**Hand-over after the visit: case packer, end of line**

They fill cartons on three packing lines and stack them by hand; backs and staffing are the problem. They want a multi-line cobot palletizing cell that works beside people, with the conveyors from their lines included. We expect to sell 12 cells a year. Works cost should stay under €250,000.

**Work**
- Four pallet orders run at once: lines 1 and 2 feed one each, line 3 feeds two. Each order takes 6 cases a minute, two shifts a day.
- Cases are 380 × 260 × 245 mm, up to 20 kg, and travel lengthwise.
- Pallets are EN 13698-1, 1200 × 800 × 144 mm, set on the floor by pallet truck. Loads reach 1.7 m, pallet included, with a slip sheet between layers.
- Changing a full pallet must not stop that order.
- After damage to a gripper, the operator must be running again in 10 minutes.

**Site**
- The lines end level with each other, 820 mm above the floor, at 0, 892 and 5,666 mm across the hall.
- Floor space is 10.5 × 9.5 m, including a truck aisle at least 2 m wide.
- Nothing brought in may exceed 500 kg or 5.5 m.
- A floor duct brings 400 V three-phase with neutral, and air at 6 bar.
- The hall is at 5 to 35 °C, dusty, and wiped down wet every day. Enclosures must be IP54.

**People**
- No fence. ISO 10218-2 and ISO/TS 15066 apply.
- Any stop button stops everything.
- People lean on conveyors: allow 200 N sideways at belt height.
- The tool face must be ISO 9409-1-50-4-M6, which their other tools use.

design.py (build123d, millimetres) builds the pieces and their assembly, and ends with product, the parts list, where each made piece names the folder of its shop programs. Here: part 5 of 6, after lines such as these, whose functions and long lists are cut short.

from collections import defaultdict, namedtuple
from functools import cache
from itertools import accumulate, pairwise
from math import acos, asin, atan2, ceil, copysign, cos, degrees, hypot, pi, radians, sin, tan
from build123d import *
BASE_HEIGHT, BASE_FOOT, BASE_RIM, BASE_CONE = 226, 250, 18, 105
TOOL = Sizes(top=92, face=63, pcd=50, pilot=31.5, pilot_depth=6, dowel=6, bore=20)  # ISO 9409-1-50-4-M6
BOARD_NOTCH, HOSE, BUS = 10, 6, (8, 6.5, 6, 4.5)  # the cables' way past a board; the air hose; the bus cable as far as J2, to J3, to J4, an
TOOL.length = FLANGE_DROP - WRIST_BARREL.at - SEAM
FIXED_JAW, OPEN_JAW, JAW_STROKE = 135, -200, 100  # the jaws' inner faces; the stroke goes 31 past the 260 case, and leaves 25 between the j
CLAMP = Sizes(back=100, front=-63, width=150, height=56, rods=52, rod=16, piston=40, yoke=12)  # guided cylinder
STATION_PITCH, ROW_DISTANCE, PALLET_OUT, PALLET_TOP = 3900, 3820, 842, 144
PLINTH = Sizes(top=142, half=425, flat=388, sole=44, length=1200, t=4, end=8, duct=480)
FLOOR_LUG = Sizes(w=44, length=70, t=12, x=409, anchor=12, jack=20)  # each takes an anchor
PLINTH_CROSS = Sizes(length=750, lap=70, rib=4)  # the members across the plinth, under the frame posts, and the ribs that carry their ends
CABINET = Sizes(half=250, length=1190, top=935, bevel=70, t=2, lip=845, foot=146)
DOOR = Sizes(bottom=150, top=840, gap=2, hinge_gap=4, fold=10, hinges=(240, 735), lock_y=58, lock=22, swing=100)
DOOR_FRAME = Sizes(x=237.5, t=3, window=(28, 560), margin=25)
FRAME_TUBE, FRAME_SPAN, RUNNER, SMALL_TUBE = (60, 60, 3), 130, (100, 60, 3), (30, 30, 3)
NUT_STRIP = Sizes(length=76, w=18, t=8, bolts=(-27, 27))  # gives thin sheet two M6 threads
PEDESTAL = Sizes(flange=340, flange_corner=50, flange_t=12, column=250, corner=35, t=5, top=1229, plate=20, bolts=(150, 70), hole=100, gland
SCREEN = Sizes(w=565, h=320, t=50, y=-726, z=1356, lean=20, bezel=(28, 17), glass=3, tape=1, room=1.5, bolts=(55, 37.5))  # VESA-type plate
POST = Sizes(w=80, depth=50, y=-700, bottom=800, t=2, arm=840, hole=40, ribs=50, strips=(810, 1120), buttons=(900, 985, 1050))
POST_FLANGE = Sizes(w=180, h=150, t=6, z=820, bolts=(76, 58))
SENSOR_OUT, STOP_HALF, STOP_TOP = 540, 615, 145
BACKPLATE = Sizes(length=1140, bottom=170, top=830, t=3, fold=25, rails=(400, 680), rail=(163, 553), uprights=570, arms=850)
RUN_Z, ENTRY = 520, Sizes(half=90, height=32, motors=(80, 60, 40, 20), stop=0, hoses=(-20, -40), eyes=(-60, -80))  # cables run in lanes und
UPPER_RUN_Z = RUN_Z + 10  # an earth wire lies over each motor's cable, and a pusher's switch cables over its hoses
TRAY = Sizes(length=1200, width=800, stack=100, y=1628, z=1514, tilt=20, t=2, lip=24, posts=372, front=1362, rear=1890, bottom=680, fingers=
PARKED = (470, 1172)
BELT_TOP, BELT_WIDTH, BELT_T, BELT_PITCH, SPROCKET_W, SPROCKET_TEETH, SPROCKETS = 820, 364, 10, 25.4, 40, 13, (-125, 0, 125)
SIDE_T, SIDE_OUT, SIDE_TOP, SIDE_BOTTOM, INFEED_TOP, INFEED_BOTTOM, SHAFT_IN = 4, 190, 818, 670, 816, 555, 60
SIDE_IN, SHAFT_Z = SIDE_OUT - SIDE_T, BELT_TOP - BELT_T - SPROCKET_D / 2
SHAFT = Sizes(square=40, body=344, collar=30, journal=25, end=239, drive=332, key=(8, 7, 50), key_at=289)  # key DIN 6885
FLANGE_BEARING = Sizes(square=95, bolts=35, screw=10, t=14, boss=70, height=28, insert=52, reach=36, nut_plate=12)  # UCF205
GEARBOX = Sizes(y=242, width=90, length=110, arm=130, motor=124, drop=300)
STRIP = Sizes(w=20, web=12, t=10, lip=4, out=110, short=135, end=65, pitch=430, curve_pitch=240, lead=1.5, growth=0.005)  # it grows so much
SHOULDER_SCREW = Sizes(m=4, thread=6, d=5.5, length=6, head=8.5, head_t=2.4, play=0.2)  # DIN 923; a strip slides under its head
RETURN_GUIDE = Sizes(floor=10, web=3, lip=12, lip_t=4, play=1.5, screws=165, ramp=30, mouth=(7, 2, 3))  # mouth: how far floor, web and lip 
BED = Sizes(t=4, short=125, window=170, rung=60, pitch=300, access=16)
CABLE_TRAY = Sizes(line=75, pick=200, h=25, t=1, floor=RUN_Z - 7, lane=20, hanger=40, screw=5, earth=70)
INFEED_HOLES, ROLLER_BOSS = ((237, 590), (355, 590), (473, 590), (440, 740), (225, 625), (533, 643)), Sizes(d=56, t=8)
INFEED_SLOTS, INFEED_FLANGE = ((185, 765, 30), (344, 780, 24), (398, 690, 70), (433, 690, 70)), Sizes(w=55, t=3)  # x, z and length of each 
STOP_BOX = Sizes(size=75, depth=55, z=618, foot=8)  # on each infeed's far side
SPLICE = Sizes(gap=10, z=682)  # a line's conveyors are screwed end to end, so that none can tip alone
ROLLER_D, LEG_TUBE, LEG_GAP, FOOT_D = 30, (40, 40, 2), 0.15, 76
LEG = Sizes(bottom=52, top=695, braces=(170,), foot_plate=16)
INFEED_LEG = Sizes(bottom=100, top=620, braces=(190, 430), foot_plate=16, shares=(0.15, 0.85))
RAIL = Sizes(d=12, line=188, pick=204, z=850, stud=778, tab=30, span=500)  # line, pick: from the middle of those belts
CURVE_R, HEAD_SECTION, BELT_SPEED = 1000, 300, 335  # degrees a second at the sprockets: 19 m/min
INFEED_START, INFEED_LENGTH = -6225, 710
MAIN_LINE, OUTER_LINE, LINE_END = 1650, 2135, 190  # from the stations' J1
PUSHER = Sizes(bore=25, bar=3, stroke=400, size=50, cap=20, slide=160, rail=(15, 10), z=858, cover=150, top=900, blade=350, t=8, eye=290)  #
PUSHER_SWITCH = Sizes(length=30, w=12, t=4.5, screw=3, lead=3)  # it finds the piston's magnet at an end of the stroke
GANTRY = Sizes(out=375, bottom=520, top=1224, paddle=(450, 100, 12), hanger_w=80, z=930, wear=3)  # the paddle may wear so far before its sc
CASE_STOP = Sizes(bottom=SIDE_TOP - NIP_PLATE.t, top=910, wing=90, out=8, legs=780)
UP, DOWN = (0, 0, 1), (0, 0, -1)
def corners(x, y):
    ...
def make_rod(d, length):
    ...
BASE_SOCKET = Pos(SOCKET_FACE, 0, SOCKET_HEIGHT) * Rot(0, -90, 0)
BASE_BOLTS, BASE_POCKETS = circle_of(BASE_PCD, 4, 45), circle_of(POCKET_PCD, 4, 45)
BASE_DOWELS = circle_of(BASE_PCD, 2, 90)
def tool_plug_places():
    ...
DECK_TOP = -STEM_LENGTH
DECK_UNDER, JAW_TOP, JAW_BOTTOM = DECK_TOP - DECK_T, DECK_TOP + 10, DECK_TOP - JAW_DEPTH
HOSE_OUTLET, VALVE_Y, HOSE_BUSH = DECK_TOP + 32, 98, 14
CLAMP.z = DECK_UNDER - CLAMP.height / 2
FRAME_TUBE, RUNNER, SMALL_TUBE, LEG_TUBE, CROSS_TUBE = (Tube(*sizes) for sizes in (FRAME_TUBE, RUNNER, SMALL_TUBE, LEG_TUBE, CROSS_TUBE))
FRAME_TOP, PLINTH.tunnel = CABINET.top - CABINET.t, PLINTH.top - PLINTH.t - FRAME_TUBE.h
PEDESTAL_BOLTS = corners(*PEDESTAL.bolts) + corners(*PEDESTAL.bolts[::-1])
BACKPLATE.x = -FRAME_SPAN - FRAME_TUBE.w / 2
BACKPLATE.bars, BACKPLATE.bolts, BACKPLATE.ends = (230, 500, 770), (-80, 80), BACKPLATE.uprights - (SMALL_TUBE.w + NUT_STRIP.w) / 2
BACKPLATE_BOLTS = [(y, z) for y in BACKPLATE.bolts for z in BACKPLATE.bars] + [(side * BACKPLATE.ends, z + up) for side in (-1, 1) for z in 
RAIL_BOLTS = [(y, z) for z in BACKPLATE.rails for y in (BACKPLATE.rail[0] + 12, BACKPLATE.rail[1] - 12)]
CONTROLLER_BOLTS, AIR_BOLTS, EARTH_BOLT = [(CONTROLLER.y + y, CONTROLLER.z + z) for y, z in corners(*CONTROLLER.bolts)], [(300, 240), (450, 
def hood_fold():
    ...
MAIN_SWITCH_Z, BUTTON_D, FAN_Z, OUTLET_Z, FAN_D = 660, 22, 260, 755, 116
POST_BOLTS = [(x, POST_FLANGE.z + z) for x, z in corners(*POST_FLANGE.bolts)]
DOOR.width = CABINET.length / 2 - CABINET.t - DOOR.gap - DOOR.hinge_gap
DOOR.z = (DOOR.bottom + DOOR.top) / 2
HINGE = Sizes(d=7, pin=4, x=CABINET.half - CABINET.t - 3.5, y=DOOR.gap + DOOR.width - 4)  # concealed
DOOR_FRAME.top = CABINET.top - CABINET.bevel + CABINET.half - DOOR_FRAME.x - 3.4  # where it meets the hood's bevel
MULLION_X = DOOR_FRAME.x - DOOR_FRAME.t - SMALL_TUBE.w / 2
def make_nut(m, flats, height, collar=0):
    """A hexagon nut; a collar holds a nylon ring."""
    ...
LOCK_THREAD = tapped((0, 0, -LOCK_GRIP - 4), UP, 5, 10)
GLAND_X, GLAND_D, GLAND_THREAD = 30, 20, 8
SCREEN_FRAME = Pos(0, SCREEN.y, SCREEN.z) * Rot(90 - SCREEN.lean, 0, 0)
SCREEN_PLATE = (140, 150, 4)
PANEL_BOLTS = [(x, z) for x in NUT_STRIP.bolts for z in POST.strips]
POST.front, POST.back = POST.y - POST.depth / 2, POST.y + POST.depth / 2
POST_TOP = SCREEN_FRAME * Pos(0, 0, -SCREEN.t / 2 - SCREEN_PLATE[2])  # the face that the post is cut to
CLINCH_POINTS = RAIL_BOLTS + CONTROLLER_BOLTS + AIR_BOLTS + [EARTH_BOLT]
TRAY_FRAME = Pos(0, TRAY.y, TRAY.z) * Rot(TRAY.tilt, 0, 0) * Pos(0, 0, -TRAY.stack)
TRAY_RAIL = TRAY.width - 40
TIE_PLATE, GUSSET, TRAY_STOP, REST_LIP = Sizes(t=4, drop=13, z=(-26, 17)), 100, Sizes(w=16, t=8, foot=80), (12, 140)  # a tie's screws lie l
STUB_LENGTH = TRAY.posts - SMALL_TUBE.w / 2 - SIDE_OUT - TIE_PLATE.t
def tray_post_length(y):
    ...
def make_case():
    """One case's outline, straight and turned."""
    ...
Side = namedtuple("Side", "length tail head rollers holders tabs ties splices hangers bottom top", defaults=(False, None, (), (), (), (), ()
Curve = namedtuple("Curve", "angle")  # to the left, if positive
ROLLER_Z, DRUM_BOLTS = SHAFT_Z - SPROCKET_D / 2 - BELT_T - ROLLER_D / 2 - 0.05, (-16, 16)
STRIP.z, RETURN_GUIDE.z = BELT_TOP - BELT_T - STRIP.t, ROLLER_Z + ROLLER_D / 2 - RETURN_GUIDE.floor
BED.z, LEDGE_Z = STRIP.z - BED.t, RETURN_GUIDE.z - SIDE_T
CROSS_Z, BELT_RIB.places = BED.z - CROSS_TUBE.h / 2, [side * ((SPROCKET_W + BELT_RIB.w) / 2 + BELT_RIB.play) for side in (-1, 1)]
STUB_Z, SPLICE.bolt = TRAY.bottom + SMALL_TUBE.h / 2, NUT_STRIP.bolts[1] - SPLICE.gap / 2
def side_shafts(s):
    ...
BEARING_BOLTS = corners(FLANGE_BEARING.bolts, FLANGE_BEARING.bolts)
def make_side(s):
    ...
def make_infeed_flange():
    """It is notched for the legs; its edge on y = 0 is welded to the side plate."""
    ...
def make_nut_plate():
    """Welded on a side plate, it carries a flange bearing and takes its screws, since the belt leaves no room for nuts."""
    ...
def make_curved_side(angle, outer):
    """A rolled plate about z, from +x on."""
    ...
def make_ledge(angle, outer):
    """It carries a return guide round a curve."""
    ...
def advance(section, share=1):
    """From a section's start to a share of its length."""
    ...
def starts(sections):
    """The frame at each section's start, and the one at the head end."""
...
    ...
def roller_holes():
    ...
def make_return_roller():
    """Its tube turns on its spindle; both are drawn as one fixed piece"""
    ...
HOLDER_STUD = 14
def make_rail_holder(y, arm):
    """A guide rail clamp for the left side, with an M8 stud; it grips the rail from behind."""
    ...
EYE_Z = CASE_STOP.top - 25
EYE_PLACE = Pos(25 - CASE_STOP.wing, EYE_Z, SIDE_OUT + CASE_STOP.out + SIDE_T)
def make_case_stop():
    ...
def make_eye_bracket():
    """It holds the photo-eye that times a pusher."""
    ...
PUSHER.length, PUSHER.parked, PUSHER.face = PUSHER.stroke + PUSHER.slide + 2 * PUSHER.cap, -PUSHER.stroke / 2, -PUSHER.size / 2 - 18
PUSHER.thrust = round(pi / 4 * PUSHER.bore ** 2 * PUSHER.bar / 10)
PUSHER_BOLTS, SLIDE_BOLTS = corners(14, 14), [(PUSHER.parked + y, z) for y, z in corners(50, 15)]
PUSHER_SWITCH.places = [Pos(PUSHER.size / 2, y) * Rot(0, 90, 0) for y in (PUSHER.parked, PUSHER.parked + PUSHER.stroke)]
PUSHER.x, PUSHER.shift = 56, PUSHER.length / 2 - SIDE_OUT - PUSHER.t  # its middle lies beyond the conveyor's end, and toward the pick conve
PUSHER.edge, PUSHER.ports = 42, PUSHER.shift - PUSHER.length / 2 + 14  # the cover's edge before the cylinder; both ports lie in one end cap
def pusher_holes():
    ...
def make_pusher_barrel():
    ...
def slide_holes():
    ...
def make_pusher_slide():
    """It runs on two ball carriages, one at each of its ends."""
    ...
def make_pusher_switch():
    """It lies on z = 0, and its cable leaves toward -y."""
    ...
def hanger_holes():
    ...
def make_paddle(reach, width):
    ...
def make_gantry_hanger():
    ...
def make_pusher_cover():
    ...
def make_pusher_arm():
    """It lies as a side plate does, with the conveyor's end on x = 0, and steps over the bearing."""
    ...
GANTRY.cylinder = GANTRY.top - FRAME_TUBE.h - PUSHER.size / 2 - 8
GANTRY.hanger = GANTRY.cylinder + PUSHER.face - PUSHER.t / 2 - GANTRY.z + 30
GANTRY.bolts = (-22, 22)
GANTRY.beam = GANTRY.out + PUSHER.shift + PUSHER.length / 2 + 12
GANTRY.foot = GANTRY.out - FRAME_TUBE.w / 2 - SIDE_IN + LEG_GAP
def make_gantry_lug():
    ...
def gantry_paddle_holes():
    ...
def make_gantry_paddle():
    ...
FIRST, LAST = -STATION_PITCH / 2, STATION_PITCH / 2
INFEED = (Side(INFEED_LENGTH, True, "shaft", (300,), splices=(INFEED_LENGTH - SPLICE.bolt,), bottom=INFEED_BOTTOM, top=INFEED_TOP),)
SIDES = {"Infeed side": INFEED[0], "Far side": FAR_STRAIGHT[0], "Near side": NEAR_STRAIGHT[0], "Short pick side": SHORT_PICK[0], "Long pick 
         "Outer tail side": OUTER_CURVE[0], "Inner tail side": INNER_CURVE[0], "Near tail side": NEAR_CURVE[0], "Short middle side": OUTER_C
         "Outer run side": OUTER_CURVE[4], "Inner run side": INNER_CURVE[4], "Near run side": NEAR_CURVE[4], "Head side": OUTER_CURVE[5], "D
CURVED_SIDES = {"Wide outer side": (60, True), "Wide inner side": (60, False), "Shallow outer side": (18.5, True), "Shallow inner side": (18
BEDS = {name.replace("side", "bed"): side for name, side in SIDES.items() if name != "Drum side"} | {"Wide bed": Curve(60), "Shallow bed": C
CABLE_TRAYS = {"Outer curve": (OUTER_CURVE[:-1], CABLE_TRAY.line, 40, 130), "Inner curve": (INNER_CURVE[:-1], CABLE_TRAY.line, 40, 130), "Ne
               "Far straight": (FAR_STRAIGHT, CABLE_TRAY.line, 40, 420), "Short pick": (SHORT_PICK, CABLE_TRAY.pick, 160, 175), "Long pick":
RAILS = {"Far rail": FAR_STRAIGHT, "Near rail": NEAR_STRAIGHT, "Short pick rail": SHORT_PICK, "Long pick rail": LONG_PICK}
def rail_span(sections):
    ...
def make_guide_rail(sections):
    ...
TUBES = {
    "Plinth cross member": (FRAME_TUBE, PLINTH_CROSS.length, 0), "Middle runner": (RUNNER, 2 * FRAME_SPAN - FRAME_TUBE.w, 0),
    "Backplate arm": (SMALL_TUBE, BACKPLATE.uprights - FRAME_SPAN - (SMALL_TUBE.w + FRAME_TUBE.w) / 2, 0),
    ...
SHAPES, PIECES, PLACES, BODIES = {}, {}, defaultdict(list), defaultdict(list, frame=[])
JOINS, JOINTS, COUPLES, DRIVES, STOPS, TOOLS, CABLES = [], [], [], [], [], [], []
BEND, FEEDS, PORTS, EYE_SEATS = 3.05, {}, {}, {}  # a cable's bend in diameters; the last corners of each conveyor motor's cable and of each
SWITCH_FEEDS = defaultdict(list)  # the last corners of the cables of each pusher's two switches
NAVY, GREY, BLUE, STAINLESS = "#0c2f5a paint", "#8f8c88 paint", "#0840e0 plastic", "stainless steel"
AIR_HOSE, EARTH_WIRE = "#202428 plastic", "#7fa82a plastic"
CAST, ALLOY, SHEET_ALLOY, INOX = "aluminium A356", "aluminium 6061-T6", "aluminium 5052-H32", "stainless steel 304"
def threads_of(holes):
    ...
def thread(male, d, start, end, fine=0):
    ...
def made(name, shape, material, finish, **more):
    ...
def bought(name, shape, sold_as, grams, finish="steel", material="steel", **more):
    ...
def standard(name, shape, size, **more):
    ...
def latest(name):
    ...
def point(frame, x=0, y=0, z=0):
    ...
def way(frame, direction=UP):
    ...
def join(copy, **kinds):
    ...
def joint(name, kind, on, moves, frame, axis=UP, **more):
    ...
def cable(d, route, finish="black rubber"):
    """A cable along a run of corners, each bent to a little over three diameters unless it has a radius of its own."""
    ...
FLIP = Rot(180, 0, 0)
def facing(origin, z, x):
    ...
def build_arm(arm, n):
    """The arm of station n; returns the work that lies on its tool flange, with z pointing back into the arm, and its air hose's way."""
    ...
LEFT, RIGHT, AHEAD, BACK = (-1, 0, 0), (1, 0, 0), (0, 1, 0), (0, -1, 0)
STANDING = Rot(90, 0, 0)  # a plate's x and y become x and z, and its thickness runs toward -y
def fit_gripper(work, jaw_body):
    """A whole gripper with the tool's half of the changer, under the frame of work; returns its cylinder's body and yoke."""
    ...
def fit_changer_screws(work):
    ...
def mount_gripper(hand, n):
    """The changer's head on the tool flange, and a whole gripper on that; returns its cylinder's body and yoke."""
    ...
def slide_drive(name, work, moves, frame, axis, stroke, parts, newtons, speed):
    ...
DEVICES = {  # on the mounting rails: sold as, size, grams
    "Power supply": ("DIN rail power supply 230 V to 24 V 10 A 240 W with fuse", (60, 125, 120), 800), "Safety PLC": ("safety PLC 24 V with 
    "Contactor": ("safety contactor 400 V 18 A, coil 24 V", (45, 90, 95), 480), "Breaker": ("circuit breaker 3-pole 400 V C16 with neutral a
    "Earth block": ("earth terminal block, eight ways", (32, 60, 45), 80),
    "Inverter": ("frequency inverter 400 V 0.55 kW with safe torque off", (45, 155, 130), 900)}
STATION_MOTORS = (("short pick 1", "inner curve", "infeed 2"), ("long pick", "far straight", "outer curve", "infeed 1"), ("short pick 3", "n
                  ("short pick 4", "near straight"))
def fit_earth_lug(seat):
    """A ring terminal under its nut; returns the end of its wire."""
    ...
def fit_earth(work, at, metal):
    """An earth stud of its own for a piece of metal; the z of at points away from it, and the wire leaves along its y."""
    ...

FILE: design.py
def build_plinth(work):
    """Returns the end of the frame's earth wire."""
    end = PLINTH.length / 2
    plinth = work.put("Plinth")
    z, half_tube = PLINTH.tunnel + FRAME_TUBE.h / 2, FRAME_TUBE.w / 2
    crosses = work.put_all("Plinth cross member", [facing((-PLINTH_CROSS.length / 2, y, z), RIGHT, AHEAD) for y in (-FRAME_SPAN, FRAME_SPAN)], DOWN, PLINTH.top, weld=[plinth])
    work.put_all("Middle runner", [Pos(x, FRAME_SPAN - half_tube, z) * STANDING for x in (-FRAME_SPAN, FRAME_SPAN)], DOWN, PLINTH.top, weld=[plinth, *crosses])
    jacks = []
    for turn, cross, name in zip((0, 180), crosses, ("Plinth front", "Pallet stop")):
        part = work.within(Rot(0, 0, turn))
        runners = part.put_all("Runner", [Pos(x, -FRAME_SPAN - half_tube, z) * STANDING for x in (-FRAME_SPAN, FRAME_SPAN)], DOWN, PLINTH.top, weld=[plinth, cross])
        ribs = [Pos(0, -FRAME_SPAN - half_tube - PLINTH_CROSS.rib / 2) * Rot(0, 0, side) * Pos(0, PLINTH_CROSS.rib / 2) * STANDING for side in (0, 180)]
        part.put_all("Plinth rib", ribs, BACK, end - FRAME_SPAN, weld=[plinth, cross])
        plate = part.put(name, Pos(0, -end) * STANDING, BACK, weld=[plinth, *runners])
        lugs = [Pos(x, -end - PLINTH.end) for x in (-FLOOR_LUG.x, FLOOR_LUG.x)]
        part.put_all("Floor lug", lugs, BACK, weld=[plate])
        jacks += [Rot(0, 0, turn) * lug * Pos(0, -FLOOR_LUG.jack) for lug in lugs]
    posts = work.put_all("Frame post", [Pos(x, y, PLINTH.top) for x, y in corners(FRAME_SPAN, FRAME_SPAN)], weld=[plinth])
    work.put("Frame plate", Pos(0, 0, FRAME_TOP - PEDESTAL.plate), weld=posts)
    work.put_all("Backplate bar", [facing((BACKPLATE.x, 0, z), RIGHT, AHEAD) for z in BACKPLATE.bars], LEFT, 20, weld=posts[::3])
    for side, post in zip((-1, 1), posts[::3]):
        x = BACKPLATE.x + SMALL_TUBE.w / 2
        upright = work.put("Panel rib", Pos(x, side * BACKPLATE.uprights, PLINTH.top), weld=[plinth])
        work.put("Backplate arm", facing((x, side * (FRAME_SPAN + half_tube), BACKPLATE.arms), (0, side, 0), RIGHT), LEFT, weld=[post, upright])
        work.put_all("Nut strip", [facing((BACKPLATE.x, side * BACKPLATE.ends, z), RIGHT, UP) for z in BACKPLATE.bars], LEFT, 20, weld=[upright])
    # The plinth is levelled on its screws, packed under both sides, and drawn down by four anchors, which are the site's.
    work.put_all("Levelling nut", [jack * Pos(0, 0, FLOOR_LUG.t) for jack in jacks], travel=20)
    work.screws("ISO4762", FLOOR_LUG.anchor, 35, [jack * Pos(0, 0, 35) for jack in jacks])
    earth = fit_earth(work, facing((FRAME_SPAN, FRAME_SPAN + FRAME_TUBE.h / 2, 240), AHEAD, LEFT), posts[2])
    work.put("Hood seal", Pos(0, 0, PLINTH.top), travel=FRAME_TOP - PLINTH.top, glue=[plinth])
    work.put("Floor grommet", Pos(0, PLINTH.duct, PLINTH.top), travel=15, snap=[plinth])
    work.put_all("Pallet sensor", [facing((x, end + PLINTH.end, 115), AHEAD, RIGHT) for x in (-SENSOR_OUT, SENSOR_OUT)], AHEAD, 12)
    return earth


def build_switchgear(work, n):
    """Returns where each device's middle lies, in the station's y and z."""
    rows = (("Breaker", "Power supply", "Safety PLC", "Earth block", "Earth block"), ("Contactor",) * 2 + ("Inverter",) * len(STATION_MOTORS[n - 1]) + ("Earth block",))
    face = facing((BACKPLATE.x, 0, 0), RIGHT, AHEAD)
    panel, spots = work.aside(f"switchgear {n}", face), defaultdict(list)
    plate = panel.put("Backplate", Rot(0, 0, 90))
    panel.put_all("Clinch nut", [Pos(x, y, -BACKPLATE.t) * FLIP for x, y in CLINCH_POINTS], DOWN, 5, press=[plate])
    for z, row in zip(BACKPLATE.rails, rows):
        rail, x = panel.put("Mounting rail", Pos(sum(BACKPLATE.rail) / 2, z), travel=10), BACKPLATE.rail[0] + 24
        panel.screws("ISO7380", 5, 6, [Pos(y, z, 1) for y, at in RAIL_BOLTS if at == z])
        for name in row:
            width = DEVICES[name][1][0]
            panel.put(name, Pos(x + width / 2, z), travel=10, snap=[rail])
            spots[name].append((x + width / 2, z))
            x += width + 6
    panel.put("Controller", travel=10)
    panel.put("Air unit", travel=10)
    panel.screws("ISO7380", 5, 8, [Pos(x, y, 3) for x, y in CONTROLLER_BOLTS + AIR_BOLTS])
    panel.put("Earth lug", Pos(*EARTH_BOLT), travel=10)
    panel.screws("ISO7380", 5, 6, [Pos(*EARTH_BOLT, 1)])
    work.put_group(panel, LEFT, 450)
    work.screws("ISO7380", 6, 10, [face * Pos(x, y, -BACKPLATE.t) * FLIP for x, y in BACKPLATE_BOLTS])
    return spots


def build_hood(work, n):
    """Returns the ends of the earth wires of the hood and its two doors."""
    hood, end = work.aside(f"hood {n}"), CABINET.length / 2
    shell = hood.put("Hood")
    front = hood.put("Front panel", Pos(0, CABINET.t - end) * STANDING, BACK, weld=[shell])
    rear = hood.put("Rear panel", Pos(0, end) * STANDING, AHEAD, weld=[shell])
    hood.put_all("Panel rib", [Pos(x, CABINET.t - end + SMALL_TUBE.w / 2, DOOR.bottom) for x in (-POST.ribs, POST.ribs)], AHEAD, 40, weld=[front, shell])
    frame = hood.put("Door frame", facing((DOOR_FRAME.x - DOOR_FRAME.t, 0, 0), RIGHT, AHEAD), DOWN, 740, weld=[shell, front, rear])
    hood.put("Mullion", Pos(MULLION_X, 0, DOOR.bottom), LEFT, 20, weld=[frame])
    earths = [fit_earth(hood, facing((170, end - CABINET.t, 420), BACK, LEFT), rear)]
    stand = hood.aside(f"screen post {n}")
    flange = stand.put("Post flange", Pos(0, -end) * STANDING)
    arm = stand.put("Post arm", Pos(0, -end - POST_FLANGE.t, POST.arm) * STANDING, BACK, weld=[flange])
    post = stand.put("Screen post", STANDING, BACK, weld=[arm])
    stand.put_all("Nut strip", [Pos(0, POST.front + POST.t + NUT_STRIP.t, z) * STANDING for z in POST.strips], BACK, 15, weld=[post])
    stand.put("Screen plate", POST_TOP, way(SCREEN_FRAME), weld=[post])
    seals = []
    for side, label in ((1, "rear"), (-1, "front")):
        name, turn = f"{label} door {n}", Rot(90 - 90 * side, 0, 0)
        axis, leaf = Pos(HINGE.x, side * HINGE.y), hood.aside(name, body=name)
        door = leaf.put("Door", Pos(CABINET.half, 0, DOOR.z) * turn)
        for z in DOOR.hinges:
            fixed, moving = hood.put_unit([("Hinge on frame", None), ("Hinge on door", name)], axis * Pos(0, 0, z) * turn, RIGHT, 20)
            join(fixed, weld=[frame])
            join(moving, weld=[door])
        earths.append(fit_earth(leaf, facing((CABINET.half - CABINET.t, side * 500, 620), LEFT, AHEAD), door))
        hood.put_group(leaf, RIGHT)
        seals.append((facing((CABINET.half - CABINET.t, 0, DOOR.z), LEFT, (0, side, 0)), name, door))
        lock = Pos(CABINET.half, 0, DOOR.z) * turn * facing((0, DOOR.lock_y, 0), RIGHT, DOWN)
        case, handle = hood.put_unit([("Lock case", name), ("Lock handle", f"{name} lock")], lock, RIGHT)
        hood.put("Lock nut", lock * Pos(0, 0, -CABINET.t) * FLIP, LEFT, 60, name)
        hood.put("Lock tongue", lock, LEFT, 10, f"{name} lock")
        hood.screws("ISO7380", 5, 8, [lock * Pos(LOCK_THREAD.at) * FLIP], f"{name} lock")
        joint(f"{name} lock", "hinge", name, f"{name} lock", hood.frame * lock, range=[0, 90], holds_by=[case, handle])
        joint(name, "hinge", "frame", name, hood.frame * axis * Pos(0, 0, DOOR.hinges[0]), (0, 0, side), range=[0, DOOR.swing], after={f"{name} lock": 90}, holds_by="hand")
    for at, name, door in seals:  # after all welding, the band is laid round the open door
        hood.step([seal := hood.place("Door seal", at, name)], None, in_place="wound")
        join(seal, glue=[door])
    hood.put_group(stand, BACK, 20)
    hood.screws("ISO7380", 6, 16, [Pos(x, -end - POST_FLANGE.t, z) * STANDING for x, z in POST_BOLTS])
    hood.put_all("Post nut", [facing((x, CABINET.t - end, z), AHEAD, UP) for x, z in POST_BOLTS], AHEAD, 10)
    hood.put("Post grommet", facing((0, CABINET.t - end, POST.arm), AHEAD, RIGHT), AHEAD, 15, snap=[front])
    hood.put("Post grommet", facing((0, POST.back - POST.t, POST.arm), BACK, RIGHT), BACK, 15, snap=[post])
    face = Pos(0, POST.front) * STANDING
    buttons = hood.aside(f"buttons {n}", face)
    buttons.put("Button panel", Pos(0, 0, -POST.t))
    for name, z in zip(("Stop button", "Push button", "Push button"), POST.buttons):
        buttons.put(name, Pos(0, z), travel=45)
        buttons.put("Lock nut", Pos(0, z, -POST.t) * FLIP, DOWN, 45)
    hood.put_group(buttons, BACK, 45)
    hood.screws("ISO7380", 6, 10, [face * Pos(x, z) for x, z in PANEL_BOLTS])
    screen = hood.within(SCREEN_FRAME)
    case, tape, glass = screen.put_unit([("Screen case", None), ("Screen tape", None), ("Screen glass", None)], travel=20)
    join(tape, glue=[case, glass])
    screen.screws("ISO7380", 6, 12, [Pos(x, y, -SCREEN.t / 2 - SCREEN_PLATE[2]) * FLIP for x, y in corners(*SCREEN.bolts)])
    hood.put("Main switch", Pos(0, -end, MAIN_SWITCH_Z) * STANDING, BACK, 20)
    hood.put("Switch block", Pos(0, -end, MAIN_SWITCH_Z) * STANDING, AHEAD, 20)
    hood.put("Fan", facing((0, end, FAN_Z), AHEAD, RIGHT), AHEAD, 60, snap=[rear])
    hood.put("Outlet filter", facing((0, end, OUTLET_Z), AHEAD, RIGHT), AHEAD, 25, snap=[rear])
    hood.put("Cable entry", facing((0, end, RUN_Z), AHEAD, RIGHT), AHEAD, 15, snap=[rear])
    (_, (x0, z0), (x1, z1), *_), slope = hood_fold().points, CABINET.t / 2 * sin(radians(45))
    for side in (-1, 1):
        out = (side, 0, 1)
        hood.put("Name plate", facing((-side * ((x0 + x1) / 2 - slope), 400, (z0 + z1) / 2 + slope), out, (1, 0, -side)), out, 10, glue=[shell])
    work.put_group(hood, UP, 820)
    return earths


def build_pedestal(work, n):
    pedestal, foot = work.aside(f"pedestal {n}"), CABINET.top + PEDESTAL.flange_t
    flange = pedestal.put("Pedestal flange", Pos(0, 0, CABINET.top))
    right = pedestal.put("Column half with hole", Pos(0, 0, foot) * STANDING, weld=[flange])
    left = pedestal.put("Column half", Pos(0, 0, foot) * Rot(0, 0, 180) * STANDING, weld=[flange, right])
    plate = pedestal.put("Pedestal plate", Pos(0, 0, PEDESTAL.top - PEDESTAL.plate), weld=[right, left])
    pedestal.put_all("Base dowel", [Pos(y, x, PEDESTAL.top - 9.5) for x, y in BASE_DOWELS], travel=12, press=[plate])
    pedestal.put("Cable gland", Pos(GLAND_X, -PEDESTAL.column / 2, PEDESTAL.gland) * STANDING, BACK, 15)
    work.put_group(pedestal, UP, 20)
    work.screws("ISO4762", 10, 30, [Pos(x, y, foot) for x, y in PEDESTAL_BOLTS])


def build_tray(work, n, ties, pusher):
    """ties: the sides whose rear post is tied to the conveyor of the line; pusher: the side on which a stub slides in under a pusher's cover."""
    tray, half_tube = work.aside(f"tray {n}"), SMALL_TUBE.w / 2
    top = tray.within(TRAY_FRAME)
    plate = top.put("Tray", Rot(0, 0, 90))
    rails = top.put_all("Tray rail", [Pos(x, TRAY_RAIL / 2, -TRAY.t - half_tube) * STANDING for x in (-TRAY.posts, TRAY.posts)], DOWN, weld=[plate])
    screws, posts, stops = [], {}, []
    for side, rail in zip((-1, 1), rails):
        top.put_all("Tray finger", [Rot(0, 0, 90 - 90 * side) * Pos(TRAY.length / 2, y) for y in (-TRAY.fingers, TRAY.fingers)], (side, 0, -1), weld=[plate, rail])
        x = side * (TRAY.posts + half_tube + TRAY_STOP.t / 2) - TRAY_STOP.t / 2
        stops.append(top.put("Tray stop", facing((x, -TRAY.width / 2, 0), RIGHT, AHEAD), DOWN, 200, weld=[plate, rail]))
    for name, y in (("Front tray post", TRAY.front), ("Rear tray post", TRAY.rear)):
        beam_z = TRAY.bottom + tray_post_length(y) - 30
        for side, rail in zip((-1, 1), rails):
            posts[y, side] = tray.put(name, Pos(side * TRAY.posts, y, TRAY.bottom) * Rot(0, 0, 90), DOWN, weld=[rail])
        beam = tray.put("Tray beam", facing((half_tube - TRAY.posts, y, beam_z), RIGHT, AHEAD), DOWN, weld=[posts[y, -1], posts[y, 1]])
        for side in (-1, 1):
            inward, x = (-side, 0, 0), side * (TRAY.posts - half_tube)
            tray.put("Gusset", facing((x, y + 1.5 * side, beam_z - half_tube), (0, -side, 0), inward), (-side, 0, -1), weld=[beam, posts[y, side]])
            stub = tray.put("Tray stub", facing((x, y, STUB_Z), inward, AHEAD), DOWN, weld=[posts[y, side]])
            if y == TRAY.front:
                seat = facing((side * SIDE_OUT, y, STUB_Z), (side, 0, 0), (0, side, 0))
            elif side in ties and n == 2:
                stub = tray.put("Short tray tie", facing((side * TRAY.posts, y + half_tube, TRAY.tie), AHEAD, LEFT), AHEAD, weld=[posts[y, side]])
                seat = facing((side * TRAY.posts, OUTER_LINE - SIDE_OUT, TRAY.tie), BACK, RIGHT)
            elif side in ties:
                stub = tray.put("Tray tie", Pos(side * TRAY.posts, y - half_tube, TRAY.tie) * STANDING, BACK, weld=[posts[y, side]])
                seat = facing((side * TRAY.posts, MAIN_LINE + SIDE_OUT, TRAY.tie), AHEAD, LEFT)
            else:
                continue
            tray.put("Tie plate", seat, way(seat, DOWN), 10, weld=[stub])
            screws += [seat * Pos(a, -TIE_PLATE.drop, TIE_PLATE.t) for a in NUT_STRIP.bolts]
    rest = tray.put("Tool rest", Pos(0, 0, TRAY.bottom - 6), DOWN, weld=[posts[TRAY.front, 1]])
    tray.put("Rest lip", facing((PARKED[0] - REST_LIP[1] / 2 - 10, PARKED[1] - CLAMP.width / 2 - 7, TRAY.bottom + REST_LIP[0] / 2), RIGHT, AHEAD), weld=[rest])
    work.put_group(tray)
    work.lead_in((0, -8 if n == 2 else 16, 0), *[(pusher * (STUB_LENGTH + 4), 0, 0)] * abs(pusher), (0, 0, 260))
    build_pick(work, n)
    work.screws("ISO7380", 6, 16, screws)
    work.within(TRAY_FRAME).put("Sheet stack", travel=TRAY.guard + 10, rests=[plate, *stops])
    spare = work.aside(f"spare gripper {n}", Pos(*PARKED, TRAY.bottom + CLAMP.height - DECK_UNDER))
    body, _ = fit_gripper(spare, None)
    fit_changer_screws(spare)
    join(body, rests=[rest])
    work.put_group(spare)
    work.lead_in((0, 0, 20), (50, 0, 0), (0, -80, 0), (0, 0, 230), (560, 0, 0))

def build_station(site, n):
    """Returns where its switchgear lies, and the ends of its earth wires."""
    cabinet = site.aside(f"cabinet {n}")
    earth = build_plinth(cabinet)
    spots = build_switchgear(cabinet, n)
    earths = build_hood(cabinet, n)
    build_pedestal(cabinet, n)
    site.put_group(cabinet, UP, 30)
    mount = site.within(Pos(0, 0, PEDESTAL.top))
    arm = mount.aside(f"arm {n}")
    hand, hoses = build_arm(arm, n)
    parts = mount_gripper(hand, n)
    mount.put_group(arm, UP, 30)
    for x, y in BASE_BOLTS:
        mount.screws("ISO4762", 12, 35, [Pos(x, y, BASE_RIM)])
        mount.lead_in((0, 0, 37), (4 * x, 4 * y, 0))
    mount.within(Rot(0, 0, -90) * BASE_SOCKET * FLIP).put("Arm plug", Rot(0, 0, 180), travel=15)
    slide_drive(f"jaw {n}", hand, f"jaw {n}", Pos(CLAMP.front, 0, CLAMP.z), RIGHT, JAW_STROKE, parts, 580, 200)
    TOOLS.append(dict(on=latest("Deck"), at=point(hand.frame, 0, 0, DECK_TOP - 130), payload_kg=20))
    site.put_all("Pallet", [Pos(x, 0) for x in (-PALLET_OUT, PALLET_OUT)], BACK, 1250)
    (air, z), face = AIR_BOLTS[0], BACKPLATE.x + 60
    for route in (site.path((face, air + 30, z), (0, air + 30, z), (3, 0, z)) + hoses[0], hoses[1], hoses[2] + hand.path((0, 0, 25), (0, 0, 5))):
        cable(HOSE, route, AIR_HOSE)
    plug = hand.within(Rot(0, 180, 0) * Pos(0, 0, -TOOL.length) * tool_plug_places()[1])
    cable(4, plug.path((0, 0, 6), (0, 0, 30)) + hand.path((-45, 45, -30), (4, VALVE_Y, DECK_TOP + 45), (4, VALVE_Y, DECK_UNDER)))
    return spots, [earth, *earths]


# ---------------------------------------------------------------- conveyors
def list_conveyors():
    for name, side in SIDES.items():
        made(name, make_side(side), INOX, STAINLESS)
    for name, sizes in CURVED_SIDES.items():
        made(name, make_curved_side(*sizes), INOX, STAINLESS)
        made(name.replace("side", "ledge"), make_ledge(*sizes), INOX, STAINLESS)
    for name, section in BEDS.items():
        made(name, make_bed(section), INOX, STAINLESS)
    for name, sections in RAILS.items():
        made(name, make_guide_rail(sections), INOX, STAINLESS)
    for name, shape in (("Foot plate", make_foot_plate()), ("Tail shaft", make_conveyor_shaft(False)), ("Drive shaft", make_conveyor_shaft(True)),
                        ("Case stop", make_case_stop()), ("Pusher arm", make_pusher_arm()), ("Pusher cover", make_pusher_cover()), ("Paddle", make_paddle(PUSHER.blade, PUSHER.size)),
                        ("Gantry lug", make_gantry_lug()), ("Gantry hanger", make_gantry_hanger()), ("Nut plate", make_nut_plate()), ("Eye bracket", make_eye_bracket()),
                        ("Stop rod", make_rod(RAIL.d, PUSHER.length)), ("Nip plate", make_nip_plate()), ("Cable hanger", make_cable_hanger()), ("Roller boss", make_roller_boss()),
                        ("Infeed flange", make_infeed_flange())):
        made(name, shape, INOX, STAINLESS)
    made("Gantry paddle", make_gantry_paddle(), "acetal (POM)", "white plastic")
    for name, lug in (("Foot", False), ("Anchor foot", True)):
        bought(name, make_foot(lug), "levelling foot M16 x 120" + " with anchor lug" * lug, 420, STAINLESS, INOX, threads=[thread(True, 16, (0, 0, FOOT_STEM[0]), (0, 0, FOOT_STEM[1]))])
    standard("Foot nut", make_nut(16, 24, 8), "ISO4035 M16", finish=STAINLESS)
    standard("Locking nut", make_nut(8, 13, 6.8, 2.4), "ISO7040 M8", finish=STAINLESS)
    bearing, motor = "flange bearing unit UCF205, 25 mm, thermoplastic housing, sealed, with set screws", "worm gear motor 400 V 0.37 kW, 25:1, hollow shaft 25, with torque arm"
    drum = f"drum motor 400 V 0.25 kW, profiled for tabbed modular belt, {SPROCKET_TEETH} teeth"
    cylinder = f"rodless pneumatic cylinder {PUSHER.bore} x {PUSHER.stroke} with a recirculating ball guide for 85 Nm, magnetic piston, cushions and throttles"
    bought("Sprocket", make_sprocket(), f"sprocket, {SPROCKET_TEETH} teeth, pitch {BELT_PITCH}, square bore 40", 310, "white plastic", "acetal (POM)", threads=threads_of(sprocket_holes()))
    bought("Bearing housing", make_bearing_housing(), bearing, 190, "black plastic", "PBT")
    bought("Bearing insert", make_bearing_insert(), bearing, 190)
    bought("Shaft key", make_key(), "parallel key DIN 6885 A 8x7x50", 21)
    bought("Gearmotor left", make_gearmotor_case(1), motor, 8200, "#1e1e1e paint", "aluminium")
    bought("Gearmotor right", make_gearmotor_case(-1), motor, 8200, "#1e1e1e paint", "aluminium")
    bought("Gearmotor output", make_gearmotor_output(), motor, 1100)
    bought("Drum axle", make_drum_axle(), drum, 6000, threads=threads_of(drum_holes()))
    bought("Drum shell", make_drum_shell(), drum, 3500, "white plastic")
    bought("Return roller", make_return_roller(), "conveyor roller 30 x 366, plastic, on a tapped spindle", 380, "white plastic", "PVC", threads=threads_of(roller_holes()))
    for name, y, arm in (("Rail holder", RAIL.line, 100), ("Short rail holder", RAIL.pick, 55)):
        bought(name, make_rail_holder(y, arm), f"guide rail clamp for 12 mm rod, arm {arm}, with M8 stud", 170, "black plastic", "PA6",
               threads=[thread(True, 8, (0, SIDE_OUT, RAIL.stud), (0, SIDE_OUT - HOLDER_STUD, RAIL.stud))])
    bought("Pusher barrel", make_pusher_barrel(), cylinder, 3200, "aluminium", "aluminium", threads=threads_of(pusher_holes()))
    bought("Pusher slide", make_pusher_slide(), cylinder, 600, "aluminium", "aluminium", threads=threads_of(slide_holes()))
    bought("Pusher switch", make_pusher_switch(), "magnetic cylinder sensor, 24 V PNP, with a three-core cable", 10, "black plastic", "PA6")
    bought("Shoulder screw", make_shoulder_screw(), f"slotted pan head screw with shoulder, DIN 923 M{SHOULDER_SCREW.m} x {SHOULDER_SCREW.length}, with a locking patch", 2.6, STAINLESS, INOX,
           threads=[thread(True, SHOULDER_SCREW.m, (0, 0, 0), (0, 0, -SHOULDER_SCREW.thread))])
    bought("Leg glide", make_glide(), "domed glide plug for 40 x 40 x 2 tube", 22, "white plastic", "HDPE")
    bought("Stop box", make_stop_box(), "emergency stop button in a box with gland, two channels, 24 V", 260, "#d8b400 plastic", "PC", threads=threads_of(stop_box_holes()))
    for kind, sizes in CABLE_TRAYS.items():
        tray = make_cable_tray(*sizes)
        bought(f"{kind} cable tray", tray, f"cable tray {sizes[1]} x {CABLE_TRAY.h}, stainless, by the metre and in bends", round(tray.volume * 0.0079), STAINLESS, INOX)
    bought("Case", make_case(), "clear sample case 380 x 260 x 245", 9000, "clear", "PET", prop=True)


def across(frame, z, side=1):
    """A place on a conveyor's middle with its z toward the left (1) or right (-1), and its y up."""
    return frame * facing((0, 0, z), (0, side, 0), (-side, 0, 0))


def side_place(section, frame, side):
    """The name and place of a section's plate on the left (1) or right (-1)."""
    if isinstance(section, Side):
        return next(name for name, s in SIDES.items() if s == section), frame * Pos(0, SIDE_OUT if side > 0 else -SIDE_IN) * STANDING
    turn = 1 if section.angle > 0 else -1
    name = next(name for name, sizes in CURVED_SIDES.items() if sizes == (abs(section.angle), side != turn))
    return name, frame * Pos(0, turn * CURVE_R) * Rot(0, 0, -90 if turn > 0 else 90 + section.angle)


def bed_place(section, frame):
    """The name and place of a section's bed; that of a curve to the right is laid backward, and a drum's is the same as a shaft's."""
    if isinstance(section, Curve):
        section, frame = Curve(abs(section.angle)), frame if section.angle > 0 else frame * advance(section) * Rot(0, 0, 180)
    elif section.head:
        section = section._replace(head="shaft")
    return next(name for name, s in BEDS.items() if s == section), frame * Pos(0, 0, BED.z)


def weld_fittings(work, section, frame, side, plate):
    """What a side plate carries."""
    if isinstance(section, Curve):
        name, at = side_place(section, frame, side)
        work.put(name.replace("side", "ledge"), at * Pos(0, 0, LEDGE_Z), DOWN, 30, weld=[plate])
        return
    inward = way(frame, (0, -side, 0))
    for x in side_shafts(section):
        at = across(frame * Pos(x), SHAFT_Z, side) * Pos(0, 0, SIDE_OUT) * Rot(0, 0, 180 * ((x == SHAFT_IN) == (side > 0)))
        work.put("Nut plate", at, way(at), 15, weld=[plate])
    if section is INFEED[0]:
        work.put("Infeed flange", Pos(INFEED_LENGTH / 2, side * SIDE_IN, INFEED_BOTTOM) * Rot(0, 0, 90 + 90 * side), DOWN, 10, weld=[plate])
    if side > 0 and section.hangers:
        work.put_all("Cable hanger", [frame * Pos(x) * Rot(0, 0, 90) for x in section.hangers], DOWN, 20, weld=[plate])
    for tie in (tie for tie in section.ties if side in tie.sides):
        work.put("Nut strip", across(frame * Pos(tie.x), tie.z - TIE_PLATE.drop, -side) * Pos(0, 0, -SIDE_IN), inward, 15, weld=[plate])


def weld_frame(work, kind, sections, legs):
    """Sides, cross members, beds, cable tray and legs (section, share of its length); returns the side plates and the legs by side."""
    frames, plates, posts = starts(sections), {1: [], -1: []}, {1: [], -1: []}
    name, leg = ("Infeed leg", INFEED_LEG) if sections is INFEED else ("Leg", LEG)
    for side in (1, -1):
        for section, frame in zip(sections, frames):
            members = [copy for k, copy in crosses if k == len(plates[side])] if side < 0 else []
            plates[side].append(work.put(*side_place(section, frame, side), UP, 170, weld=plates[side][-1:] + members))
        if side > 0:
            crosses = [(k, work.put("Cross member", across(at, CROSS_Z) * Pos(0, 0, -SIDE_IN), weld=[plates[1][k]])) for k, at in cross_places(sections)]
    beds = []
    for k, (section, frame) in enumerate(zip(sections, frames)):
        beds.append(work.put(*bed_place(section, frame), UP, 60, weld=[plates[1][k], plates[-1][k], *beds[-1:], *(copy for i, copy in crosses if i == k)]))
    for side in (1, -1):
        for section, frame, plate in zip(sections, frames, plates[side]):
            weld_fittings(work, section, frame, side, plate)
    if kind in CABLE_TRAYS:
        hangers = hanger_places(sections)
        work.put(f"{kind} cable tray")
        work.lead_in((0, 0, 5), (0, -600, 0))
        work.screws("ISO7380", CABLE_TRAY.screw, 6, [place * Pos(0, 0, CABLE_TRAY.floor) for place in hangers])
        bond_cable_tray(work.within(hangers[0]), f"Cable hanger-{len(PLACES['Cable hanger']) - len(hangers) + 1}")
    spots = []
    for k, share in legs:
        at = frames[k] * advance(sections[k], share)
        for side in (1, -1):
            spots.append(at * Pos(0, side * (SIDE_IN - LEG_GAP - LEG_TUBE.w / 2)))
            posts[side].append(work.put("Curve leg" if isinstance(sections[k], Curve) else name, spots[-1] * Pos(0, 0, leg.bottom), DOWN, 80, weld=[plates[side][k]]))
            work.put("Foot plate", spots[-1] * Pos(0, 0, leg.bottom - leg.foot_plate), DOWN, 10, weld=posts[side][-1:])
        for z in leg.braces:
            work.put("Leg brace", across(at, z) * Pos(0, 0, -TUBES["Leg brace"][1] / 2), way(at, RIGHT), 50, weld=[posts[1][-1], posts[-1][-1]])
    return plates, posts, spots


def wear_profile(name, shape, sold_as):
    bought(name, shape, f"{sold_as}, UHMW-PE, by the metre, slotted", round(shape.volume * 0.00094), "white plastic", "HDPE")
    return name


def fit_return_guides(work, section, frame, legged):
    """Those of a curve to the right are laid backward, as its bed is. They come from below, and end first between the legs if the curve has some."""
    (bed, at), curve = bed_place(section, frame), Curve(abs(section.angle))
    ledges = work.within(at * Pos(0, 0, RETURN_GUIDE.z - BED.z))
    for side, name in ((1, "inner return guide"), (-1, "outer return guide")):
        ledges.put(wear_profile(bed.replace("bed", name), make_return_guide(curve, side), "hold-down wear strip, C-section 30 x 25"))
        ledges.within(advance(curve, 0.5)).lead_in((0, -70 * side, 0), (0, 0, -100), *[(-300, -80 * side, 0)] * legged)
        ledges.put_all("Shoulder screw", strip_screws((curve,), side * RETURN_GUIDE.screws), travel=BELT_TOP - LEDGE_Z)


def bond_frame(work, name, side, lane_y, plates, bottom):
    """The earth stud of a conveyor's welded frame stands on a side plate, over its motor's cable."""
    _, end = fit_earth(work, facing((0, side * SIDE_OUT, bottom + 20), (0, side, 0), (side, 0, 0)), plates[side][-1])
    FEEDS[f"{name} earth"] = work.path((0, lane_y, UPPER_RUN_Z), (0, work.local(end).Y, UPPER_RUN_Z)) + [end]


def bond_cable_tray(work, hanger):
    """A jumper from a terminal that is bolted under a cable tray to a stud on the hanger at the origin of work."""
    t, out = CABLE_TRAY, 130
    _, start = fit_earth(work, facing((0, out, t.floor - t.t - SIDE_T), DOWN, AHEAD), hanger)
    work.screws("ISO7380", t.screw, 8, [Pos(t.earth, 0, t.floor)])
    work.lead_in((0, 0, 50), (0, -600, 0))
    end = fit_earth_lug(work.within(facing((t.earth, 0, t.floor - t.t), DOWN, LEFT)))
    cable(4, [start, *work.path((t.earth, out, work.local(start).Z)), *end], EARTH_WIRE)


def fit_shaft(work, name, at, outward, drive=0, metal=()):
    """A shaft with its sprockets and bearings; drive is the side of its gearmotor, metal the side plates and their lower edge. Returns its middle sprocket."""
    spindle = work.aside(name, across(at, SHAFT_Z, drive or 1), name)
    shaft = spindle.put("Drive shaft" if drive else "Tail shaft")
    wheels = [spindle.put("Sprocket", Pos(0, 0, z), UP, SHAFT.drive + 40 - z) for z in SPROCKETS]
    spindle.screws("ISO4026", 6, 16, [Pos(0, 0, z) * SET_SCREW for z in SPROCKETS])
    work.put_group(spindle, way(at, outward), 130)
    for side in (1, -1):
        seat = work.within(across(at, SHAFT_Z, side) * Pos(0, 0, SIDE_OUT + FLANGE_BEARING.nut_plate))
        seat.put_unit([("Bearing housing", None), ("Bearing insert", name)], travel=132 if side == drive else 40)
        seat.screws("ISO7380", FLANGE_BEARING.screw, 25, [Pos(x, y, FLANGE_BEARING.t) for x, y in BEARING_BOLTS])
    if drive:
        work.put("Shaft key", across(at, SHAFT_Z, drive) * KEY_PLACE, UP, 10, name)
        parts = [work.place("Gearmotor left" if drive > 0 else "Gearmotor right", at * Pos(0, 0, SHAFT_Z)), work.place("Gearmotor output", across(at, SHAFT_Z, drive), name)]
        work.step(parts, way(at, (0, drive, 0)), GEARBOX.width + 5)
        arm = work.within(across(at * Pos(-GEARBOX.arm), SHAFT_Z, drive))
        arm.screws("ISO4762", 8, 70, [Pos(0, 0, GEARBOX.y + 4)])
        arm.put("Locking nut", Pos(0, 0, SIDE_IN) * FLIP)
        arm.lead_in((0, 0, -60), (0, -200, 0))
        box = (-80, drive * (GEARBOX.y + GEARBOX.width / 2))
        FEEDS[name] = work.within(at).path((box[0], drive * CABLE_TRAY.lane, RUN_Z), (*box, RUN_Z), (*box, SHAFT_Z - 205))
        bond_frame(work.within(at * Pos(box[0])), name, drive, drive * CABLE_TRAY.lane, *metal)
        DRIVES.append(dict(joint=name, by=parts, rated=45, peak=80, speed=BELT_SPEED))
    joint(name, "hinge", "frame", name, work.frame * across(at, SHAFT_Z))
    return wheels[1]


def fit_drum(work, name, at, metal):
    drum = work.within(across(at, SHAFT_Z))
    parts = drum.put_unit([("Drum axle", None), ("Drum shell", name)], side=LEFT, travel=130)
    drum.screws("ISO7380", 8, 20, [Pos(x, 0, side * SIDE_OUT) * Rot(90 - 90 * side, 0, 0) for side in (-1, 1) for x in DRUM_BOLTS])
    joint(name, "hinge", "frame", name, drum.frame)
    out = 1 if drum.frame.position.Y > 0 else -1
    FEEDS[name] = work.within(at).path((0, 0, RUN_Z), (0, out * (SIDE_OUT + 40), RUN_Z), (0, out * (SIDE_OUT + 40), SHAFT_Z), (0, out * SIDE_IN, SHAFT_Z))
    bond_frame(work.within(at), name, out, 0, *metal)
    DRIVES.append(dict(joint=name, by=parts, rated=34, peak=60, speed=BELT_SPEED))
    return parts[1]


def fit_pusher(work, name, side, flanges, paddle):
    """The frame of work is the cylinder's; it is slid in between two flanges, whose screws stand at the given places. Returns the ends of its two switches' cables."""
    unit, s = work.aside(name), PUSHER_SWITCH
    parts = unit.put_unit([("Pusher barrel", None), ("Pusher slide", name)])
    unit.put_all("Pusher switch", s.places, RIGHT, 10)
    unit.screws("ISO4762", s.screw, 10, [place * Pos(0, 0, s.t) for place in s.places])
    work.put_group(unit, side, 140)
    work.screws("ISO7380", 6, 12, flanges)
    paddle(work.within(Rot(-90, 0, 0), name))
    work.screws("ISO7380", 6, 16, [facing((PUSHER.face - PUSHER.t, y, z), LEFT, UP) for y, z in SLIDE_BOLTS], name)
    slide_drive(name, work, name, Pos(-PUSHER.size / 2, PUSHER.parked), AHEAD, PUSHER.stroke, parts, PUSHER.thrust, 400)
    return [work.within(place).path((0, -1.5 * s.length, s.t / 2), (0, -s.length / 2, s.t / 2)) for place in s.places]


def fit_eye(work, label, at):
    """A photo-eye whose shoulder lies on at; its y points up."""
    work.put("Photo-eye", at, way(at), 10)
    FEEDS[f"{label} eye"] = work.within(at).path((0, RUN_Z - EYE_Z, 125), (0, 0, 125), (0, 0, 97))


def fit_rollers(work, sections):
    rollers = [across(frame * Pos(x), ROLLER_Z) for s, frame in zip(sections, starts(sections)) if isinstance(s, Side) for x in s.rollers]
    for roller in rollers:
        work.put("Return roller", roller, LEFT, INFEED_LENGTH / 2)
        if sections is not INFEED:
            work.within(roller).lead_in((0, SIDE_BOTTOM - ROLLER_Z - ROLLER_D, 0), (0, 0, -2 * SIDE_OUT))
    seats, boss = [at * Rot(turn, 0, 0) * Pos(0, 0, SIDE_OUT) for at in rollers for turn in (0, 180)], ROLLER_BOSS.t * (sections is INFEED)
    for seat in seats if boss else ():
        work.put("Roller boss", seat, way(seat), 10)
    work.screws("ISO4762" if boss else "ISO7380", 6, 12 + boss, [seat * Pos(0, 0, boss) for seat in seats])


def build_conveyor(site, label, sections, legs, drive, pusher=0, gantry=False, stop=False):
    """drive: the side of the gearmotor, or 0 for a drum motor; pusher: the side toward which the end pusher pushes."""
    work, end, kind = site.aside(label), starts(sections)[-1], label.rstrip(" 1234").capitalize()
    plates, posts, spots = weld_frame(work, kind, sections, legs)
    if stop:
        work.put("Nip plate", end * Pos(0, 0, CASE_STOP.bottom), travel=10, weld=[plates[1][-1], plates[-1][-1]])
        work.put("Case stop", end * STANDING, RIGHT, 100, weld=[plates[1][-1], plates[-1][-1]])
    if pusher:
        arms = [work.put("Pusher arm", end * Pos(0, side * (SIDE_OUT + PUSHER.t / 2) + PUSHER.t / 2) * STANDING, (0, side, 0), 10, weld=[plates[side][-1]]) for side in (1, -1)]
        near, far = arms[::pusher]
        tie = work.put("Cover tie", across(end * Pos(PUSHER.x + 44), SIDE_TOP - 8, pusher) * Pos(0, 0, SIDE_OUT + PUSHER.t), (0, pusher, 0), 10, weld=[near])
        cover = end * Pos(PUSHER.x, pusher * PUSHER.shift, PUSHER.z) * Rot(0, 0, 90)
        lid = work.put("Pusher cover", cover, weld=[tie, far])
        work.put("Stop rod", cover * facing((-PUSHER.length / 2, PUSHER.edge + RAIL.d / 2, PUSHER.top - PUSHER.z - 1.5), RIGHT, UP), weld=[lid])
    if gantry:
        at = work.within(spots[-1] * Pos(0, SIDE_IN - LEG_GAP - LEG_TUBE.w / 2))
        foot = at.put("Gantry foot", Pos(0, LEG_GAP - SIDE_IN, GANTRY.bottom + 40) * STANDING, BACK, weld=posts[-1][-1:])
        post = at.put("Gantry post", Pos(0, -GANTRY.out, GANTRY.bottom) * Rot(0, 0, -90), BACK, weld=[foot])
        beam = at.put("Gantry beam", facing((0, GANTRY.beam - GANTRY.out, GANTRY.top - FRAME_TUBE.h / 2), BACK, UP), weld=[post])
        lugs = [Pos(0, PUSHER.shift + side * (PUSHER.length + SIDE_T) / 2 + SIDE_T / 2, GANTRY.cylinder) * STANDING for side in (-1, 1)]
        at.put_all("Gantry lug", lugs, DOWN, 20, weld=[beam])
    if pusher or gantry:
        toward, middle = pusher or 1, LINE_END if pusher else (1 - legs[-1][1]) * HEAD_SECTION
        bracket = across(end * Pos(-middle - PUSHER.eye), 0, toward) * Pos(0, 0, SIDE_OUT)
        work.put("Eye bracket", bracket, way(bracket), 10, weld=plates[toward][-2:][:1])
        EYE_SEATS[label] = work.frame * bracket * Pos(0, EYE_Z, SIDE_T)
    for rail in (name for name, s in RAILS.items() if s is sections):
        for side in (1, -1):
            places = [Pos(x) * Rot(0, 0, 90 - 90 * side) for x in sections[0].holders]
            holders = work.put_all("Short rail holder" if stop else "Rail holder", places, (0, side, 0), 40)
            work.put_all("Locking nut", [place * Pos(0, SIDE_IN, RAIL.stud) * STANDING for place in places])
            work.lead_in((0, -60 * side, 0), (0, 0, -200))
            first, last = rail_span(sections)
            work.put(rail, facing((first, side * (RAIL.pick if stop else RAIL.line), RAIL.z), RIGHT, (0, side, 0)), LEFT, last - first, clamp=holders, weld=[] if stop else plates[side])

    leg = INFEED_LEG if sections is INFEED else LEG
    work.put_all("Foot nut", [spot * Pos(0, 0, leg.bottom - leg.foot_plate) * FLIP for spot in spots], DOWN, 120)
    if sections is INFEED:
        work.put_all("Anchor foot", spots[1::2], DOWN, 60)
    work.put_all("Foot", spots[::2] if sections is INFEED else spots, DOWN, 120)
    for (k, _), pair, tubes in zip(legs, zip(spots[::2], spots[1::2]), zip(posts[1], posts[-1])):
        if sections is not INFEED and isinstance(sections[k], Side):  # in a curve the return runs in its guides
            for side, spot, tube in zip((1, -1), pair, tubes):
                work.put("Leg glide", spot * Pos(0, 0, LEG.top), press=[tube])
                work.within(spot).lead_in((0, 0, 14), (0, -60 * side, 0), (0, 0, -120))
    for k, (section, frame) in enumerate(zip(sections, starts(sections))):
        if isinstance(section, Curve):
            fit_return_guides(work, section, frame, k in dict(legs))
    for y, hand in ((STRIP.out, " left"), (-STRIP.out, " right")):
        name, shift = (f"{kind} strip{hand}", 0) if len(sections) > 1 else (f"{kind} strip", y)
        work.put(wear_profile(name, make_wear_strip(sections, y - shift), "wear strip, T-section 20 x 10"), Pos(0, shift, STRIP.z), travel=30)
        work.put_all("Shoulder screw", [Pos(0, 0, STRIP.z) * at for at in strip_screws(sections, y)], travel=30)
    if not stop:
        fit_rollers(work, sections)
    tail = fit_shaft(work, f"{label} tail", Pos(SHAFT_IN), LEFT)
    metal = plates, sections[-1].bottom
    head = fit_shaft(work, label, end * Pos(-SHAFT_IN), (1, 0, 0), drive, metal) if drive else fit_drum(work, label, end * Pos(-SHAFT_IN), metal)
    flexing = ", side-flexing, least inner radius 2.2 widths" if len(sections) > 1 else ", straight-running"
    bought(f"{kind} belt", make_belt(sections), f"modular belt (mat chain) {BELT_WIDTH} wide, pitch {BELT_PITCH}{flexing}", round(make_belt(sections).volume * 0.00055), BLUE, "PP")
    work.step([belt := work.place(f"{kind} belt")], None, in_place="threaded")
    COUPLES.append(dict(follows=f"{label} tail", drive=label, between=[tail, head], belt=belt))

    if stop:
        fit_eye(work, label, end * STANDING * EYE_PLACE)
    if pusher:
        cylinder = work.within(end * Pos(PUSHER.x, pusher * PUSHER.shift, PUSHER.z) * Rot(90 - 90 * pusher, 0, 0))
        seats = [(cylinder.frame.inverse() * work.frame * cover) * facing((side * (PUSHER.length / 2 + 3), y, z), (side, 0, 0), UP) for side in (-1, 1) for y, z in PUSHER_BOLTS]
        leads = fit_pusher(cylinder, f"{label} pusher", RIGHT, seats, lambda slide: slide.put("Paddle", side=LEFT, travel=10))
        for k, lead in enumerate(leads):
            (x, y, _), drop, z = work.within(end).local(lead[0]), pusher * (PUSHER.ports + 6 * k), PUSHER.z - 20 - 4 * k  # along the barrel's back, and down beside the hoses
            SWITCH_FEEDS[label].append(work.within(end).path((x + 4 * k, drop, UPPER_RUN_Z), (x, drop, z), (x, y, z)) + lead)
        PORTS[label] = [work.within(end).path(*((PUSHER.x + x, pusher * PUSHER.ports, z) for z in (RUN_Z, PUSHER.z - PUSHER.size / 2))) for x in (-6, 12)]
    if gantry:
        PORTS[label] = [at.path((x, -GANTRY.out, RUN_Z), (x, -GANTRY.out, z), (x, PUSHER.ports, z), (PUSHER.size / 2, PUSHER.ports, z))
                        for x, z in ((48, GANTRY.cylinder - 8), (56, GANTRY.cylinder + 8))]
        cylinder = at.within(Pos(0, PUSHER.shift, GANTRY.cylinder) * Rot(0, -90, 0))
        seats = [cylinder.frame.inverse() * at.frame * lug * Pos(x, y, z) * Rot(turn, 0, 0) for lug, z, turn in zip(lugs, (SIDE_T, 0), (0, 180)) for x, y in PUSHER_BOLTS]
        for x, lead in zip((36, 40), fit_pusher(cylinder, f"{label} pusher", LEFT, seats, hang_paddle)):
            _, y, z = at.local(lead[0])
            SWITCH_FEEDS[label].append(at.path((x, -GANTRY.out, UPPER_RUN_Z), (x, -GANTRY.out, z), (x, y, z)) + lead)
    if sections is INFEED:
        work.put("Stop box", side=AHEAD, travel=10)
        work.screws("ISO7380", 8, 12, [Pos(x, SIDE_IN, z) * STANDING for x, z in INFEED_HOLES[:2]], deep=INFEED_FLANGE.w + 10)
        gland = (STOP_BOX.x, SIDE_OUT + STOP_BOX.depth / 2)
        FEEDS[f"{label} stop"] = work.path((STOP_BOX.x, 0, RUN_Z), (*gland, RUN_Z), (*gland, STOP_BOX.z - STOP_BOX.size / 2 - 20))
        work.put("Case", Pos(INFEED_LENGTH / 2 + 10, 0, BELT_TOP), travel=20, rests=[belt])
    site.put_group(work, *((RIGHT, sections[0].length - 600) if stop else (UP, 20)))
    if stop:  # it slides in between the tray's tie plates, which no screw head can pass
        fit_rollers(site, sections)


def hang_paddle(slide):
    paddle = slide.aside("gantry paddle")
    paddle.put("Gantry hanger")
    x, _, z = hanger_holes()[0].at
    face = paddle.within(Pos(x, 0, z) * Rot(0, 0, 90))
    face.put("Gantry paddle", travel=10)
    face.screws("ISO10642", 6, 16, [Pos(hole.at) * Pos(0, 0, -GANTRY.wear) for hole in gantry_paddle_holes()], deep=GANTRY.wear)
    slide.put_group(paddle, LEFT, 10)


STATIONS = [Pos(FIRST, ROW_DISTANCE / 2), Pos(LAST, ROW_DISTANCE / 2), Pos(FIRST, -ROW_DISTANCE / 2) * Rot(0, 0, 180), Pos(LAST, -ROW_DISTANCE / 2) * Rot(0, 0, 180)]
TRAY_TIES, PUSHER_SIDES = ((-1,), (-1,), (-1, 1), (1,)), (1, 1, 0, -1)


def splice(work):
    """Joins a conveyor, whose tail is the frame of work, to the one before it."""
    for side in (1, -1):
        seat = work.within(across(Pos(-SPLICE.gap / 2), SPLICE.z, side))
        seat.put("Nut strip", Pos(0, 0, SIDE_IN - NUT_STRIP.t), DOWN, INFEED_FLANGE.w + 20)
        seat.screws("ISO7380", 6, 12, [Pos(x, 0, SIDE_OUT) for x in NUT_STRIP.bolts])
